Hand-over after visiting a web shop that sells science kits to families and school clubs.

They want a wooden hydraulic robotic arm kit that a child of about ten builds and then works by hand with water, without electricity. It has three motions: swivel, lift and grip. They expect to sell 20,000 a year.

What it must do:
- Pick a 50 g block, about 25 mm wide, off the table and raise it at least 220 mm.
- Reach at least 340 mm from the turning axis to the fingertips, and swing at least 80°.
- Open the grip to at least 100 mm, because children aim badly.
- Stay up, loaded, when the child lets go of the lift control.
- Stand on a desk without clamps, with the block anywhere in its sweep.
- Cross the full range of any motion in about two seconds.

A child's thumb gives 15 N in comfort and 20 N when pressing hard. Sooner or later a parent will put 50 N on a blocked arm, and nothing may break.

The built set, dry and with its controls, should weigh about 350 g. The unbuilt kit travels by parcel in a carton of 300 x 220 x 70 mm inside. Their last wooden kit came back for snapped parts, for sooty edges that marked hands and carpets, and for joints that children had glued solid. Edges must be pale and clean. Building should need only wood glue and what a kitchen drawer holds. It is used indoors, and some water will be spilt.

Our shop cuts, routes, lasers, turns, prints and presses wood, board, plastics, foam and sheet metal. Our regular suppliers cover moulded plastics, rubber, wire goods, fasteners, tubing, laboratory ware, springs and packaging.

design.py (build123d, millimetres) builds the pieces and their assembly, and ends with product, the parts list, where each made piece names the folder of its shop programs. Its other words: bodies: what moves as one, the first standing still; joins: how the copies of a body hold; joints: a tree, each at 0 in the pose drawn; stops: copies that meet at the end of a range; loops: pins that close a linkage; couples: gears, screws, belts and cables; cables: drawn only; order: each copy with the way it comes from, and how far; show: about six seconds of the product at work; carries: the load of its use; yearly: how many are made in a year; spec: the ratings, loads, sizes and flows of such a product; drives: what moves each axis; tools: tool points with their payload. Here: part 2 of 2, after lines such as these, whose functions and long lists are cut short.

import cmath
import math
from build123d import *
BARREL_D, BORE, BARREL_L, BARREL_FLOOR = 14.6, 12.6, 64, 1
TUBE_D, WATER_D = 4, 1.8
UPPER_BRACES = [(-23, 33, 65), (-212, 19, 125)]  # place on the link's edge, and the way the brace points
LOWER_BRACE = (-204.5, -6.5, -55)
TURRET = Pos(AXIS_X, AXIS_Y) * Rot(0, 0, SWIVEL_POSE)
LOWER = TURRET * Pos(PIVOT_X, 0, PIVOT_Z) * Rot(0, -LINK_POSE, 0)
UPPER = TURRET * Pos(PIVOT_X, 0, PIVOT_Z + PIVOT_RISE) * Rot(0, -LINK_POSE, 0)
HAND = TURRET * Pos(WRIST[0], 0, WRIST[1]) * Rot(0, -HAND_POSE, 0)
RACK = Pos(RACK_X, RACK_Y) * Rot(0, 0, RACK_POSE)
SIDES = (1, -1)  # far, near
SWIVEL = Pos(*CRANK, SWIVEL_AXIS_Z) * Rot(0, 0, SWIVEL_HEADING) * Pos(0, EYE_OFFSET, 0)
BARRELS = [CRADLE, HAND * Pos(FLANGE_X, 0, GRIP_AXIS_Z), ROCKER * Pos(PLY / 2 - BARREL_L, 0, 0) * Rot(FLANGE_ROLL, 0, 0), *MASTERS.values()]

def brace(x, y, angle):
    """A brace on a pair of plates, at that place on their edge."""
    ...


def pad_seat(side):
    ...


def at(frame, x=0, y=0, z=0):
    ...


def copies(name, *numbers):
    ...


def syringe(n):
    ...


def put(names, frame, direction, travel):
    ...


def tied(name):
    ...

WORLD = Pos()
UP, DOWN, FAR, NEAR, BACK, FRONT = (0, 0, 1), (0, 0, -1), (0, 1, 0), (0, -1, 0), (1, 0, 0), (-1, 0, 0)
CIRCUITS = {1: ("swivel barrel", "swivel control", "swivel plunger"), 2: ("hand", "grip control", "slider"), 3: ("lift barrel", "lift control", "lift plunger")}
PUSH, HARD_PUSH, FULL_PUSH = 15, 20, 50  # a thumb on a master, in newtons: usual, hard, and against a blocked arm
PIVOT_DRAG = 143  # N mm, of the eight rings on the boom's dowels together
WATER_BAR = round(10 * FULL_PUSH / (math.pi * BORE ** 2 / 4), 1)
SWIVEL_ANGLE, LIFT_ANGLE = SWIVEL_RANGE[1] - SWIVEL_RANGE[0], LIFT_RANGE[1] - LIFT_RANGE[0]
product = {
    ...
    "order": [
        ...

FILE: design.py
        put("@tower", TURRET, UP, 35),
        put("Cradle foot-1", WORLD, UP, 25),
        put("Anchor ring-1", WORLD, UP, 22),
        {"group": "swivel cylinder", "steps": [
            {"put": syringe(1)},
            put("Barrel collar-1", SWIVEL, BACK, 35),
            put("Nozzle plate-1", SWIVEL, BACK, 15),
            put("Cradle cheek-1", SWIVEL, DOWN, 25),
            put("Swivel eye-1", SWIVEL, DOWN, 12),
            tied("Plunger tie-1")]},
        put("@swivel cylinder", WORLD, UP, 30),
        put("Retaining ring-10", WORLD, UP, 20),
        put(["Lower link-1", "Upper link-1"], TURRET, FAR, 15),
        # The slider and the jaw links take their pins aside, and are wiped and dry before they meet a slot or hole that they run in.
        {"group": "slider", "steps": [
            {"put": ["Pin holder-3"]},
            put("Slider plate-1", HAND, UP, 12),
            put(copies("Slider pin", 1, 2), HAND, UP, 25)]},
        *[{"group": f"jaw link {n}", "steps": [{"put": [f"Jaw link-{n}"]}, put(f"Jaw pin-{n + 2}", HAND, UP, 22)]} for n in (1, 2)],
        {"group": "hand", "steps": [
            {"put": ["Deck-1"]},
            put("Pin holder-1", HAND, UP, 10),
            put(copies("Jaw pin", 1, 2), HAND, UP, 20),
            put(copies("Jaw", 1, 2), HAND, UP, 12),
            put("Pin holder-2", HAND, UP, 10),
            put("@slider", HAND, UP, 25),
            put(syringe(2), HAND, UP, 25),
            *[put(f"@jaw link {n}", HAND, UP, 22) for n in (1, 2)],
            put("Slider plate-2", HAND, UP, 12),
            put("Pin holder-4", HAND, UP, 10),
            tied("Slider tie-1"),
            tied("Barrel tie-1"),
            *[put(f"{name}-{n}", pad_seat(side), UP, 6) for name in ("Pad plate", "Pad") for n, side in zip((1, 2), SIDES)],
            put("Wrist plate-1", HAND, FAR, 10),
            put("Wrist plate-2", HAND, NEAR, 10),
            put(copies("Pivot dowel", 3, 4), HAND, NEAR, 70)]},
        put("@hand", HAND, NEAR, 15),
        put(["Lower link-2", "Upper link-2"], TURRET, NEAR, 15),
        put("Link brace-3", LOWER * brace(*LOWER_BRACE), FAR, 12),
        *[put(f"Link brace-{n}", UPPER * brace(*place), FAR, 12) for n, place in zip((1, 2), UPPER_BRACES)],
        put(copies("Retaining ring", 1, 3, 5, 7), TURRET, FAR, 12),
        put(copies("Retaining ring", 2, 4, 6, 8), TURRET, NEAR, 12),
        {"group": "rack", "steps": [
            {"put": ["Rack barrel plate-1"]},
            *[put(syringe(n), RACK, NEAR, 80) for n in (4, 5, 6)],
            put("Rack face plate-1", RACK, NEAR, 55),
            put("Rack back plate-1", RACK, FAR, 15),
            put(copies("Rack rib", 1, 2), RACK, DOWN, 22),
            put(copies("Rack rib", 3, 4), RACK, UP, 22)]},
        put("@rack", RACK, NEAR, 30),
        put("Retaining ring-11", WORLD, UP, 20),  # a spare, threaded on the swivel's tube; then each master and its tube are filled, bled and pushed on the full slave
    ],
    "show": [
        {"move": {"grip": -10, "swivel": 25}, "seconds": 0.7},
        {"move": {"lift": -15}, "seconds": 0.5},
        {"move": {"grip": 1.4}, "seconds": 0.6},
        {"move": {"lift": 40}, "seconds": 1.5},
        {"move": {"swivel": -35}, "seconds": 1.3},
        {"move": {"lift": -15}, "seconds": 1.5},
        {"move": {"grip": -10}, "seconds": 0.5},
        {"move": {"lift": 0, "swivel": 0, "grip": 0}, "seconds": 0.8},
    ],
    "carries": [{"on": copies("Pad plate", 1, 2), "newtons": 0.5}],
    "spec": {
        "grams": 350,
        "loads": [*[{"in": name, "bar": WATER_BAR} for name in copies("Syringe barrel", 1, 2, 3, 4, 5, 6)],
                  *[{"joint": name, "newtons": FULL_PUSH} for name in ("swivel ram", "lift ram", "grip", "swivel master", "lift master", "grip master")]],
        "flows": [{"of": "water", "bar": WATER_BAR, "in": at(BARRELS[n + 2], BARREL_L), "out": at(BARRELS[n - 1], BARREL_L), "bore": WATER_D} for n in CIRCUITS],
        "work": [  # with the payload, in N mm: the drag of the turntable, the payload and the rings on the boom, about 1 N at each pad
            {"drive": "swivel master", "by": "finger", "out": "swivel", "travel": SWIVEL_ANGLE, "newtons": 100},
            {"drive": "lift master", "by": "finger", "out": "lift", "travel": LIFT_ANGLE, "newtons": 110 + PIVOT_DRAG},
            {"drive": "grip master", "by": "finger", "out": "far jaw pivot", "travel": 40, "newtons": 90},
        ],
    },
}
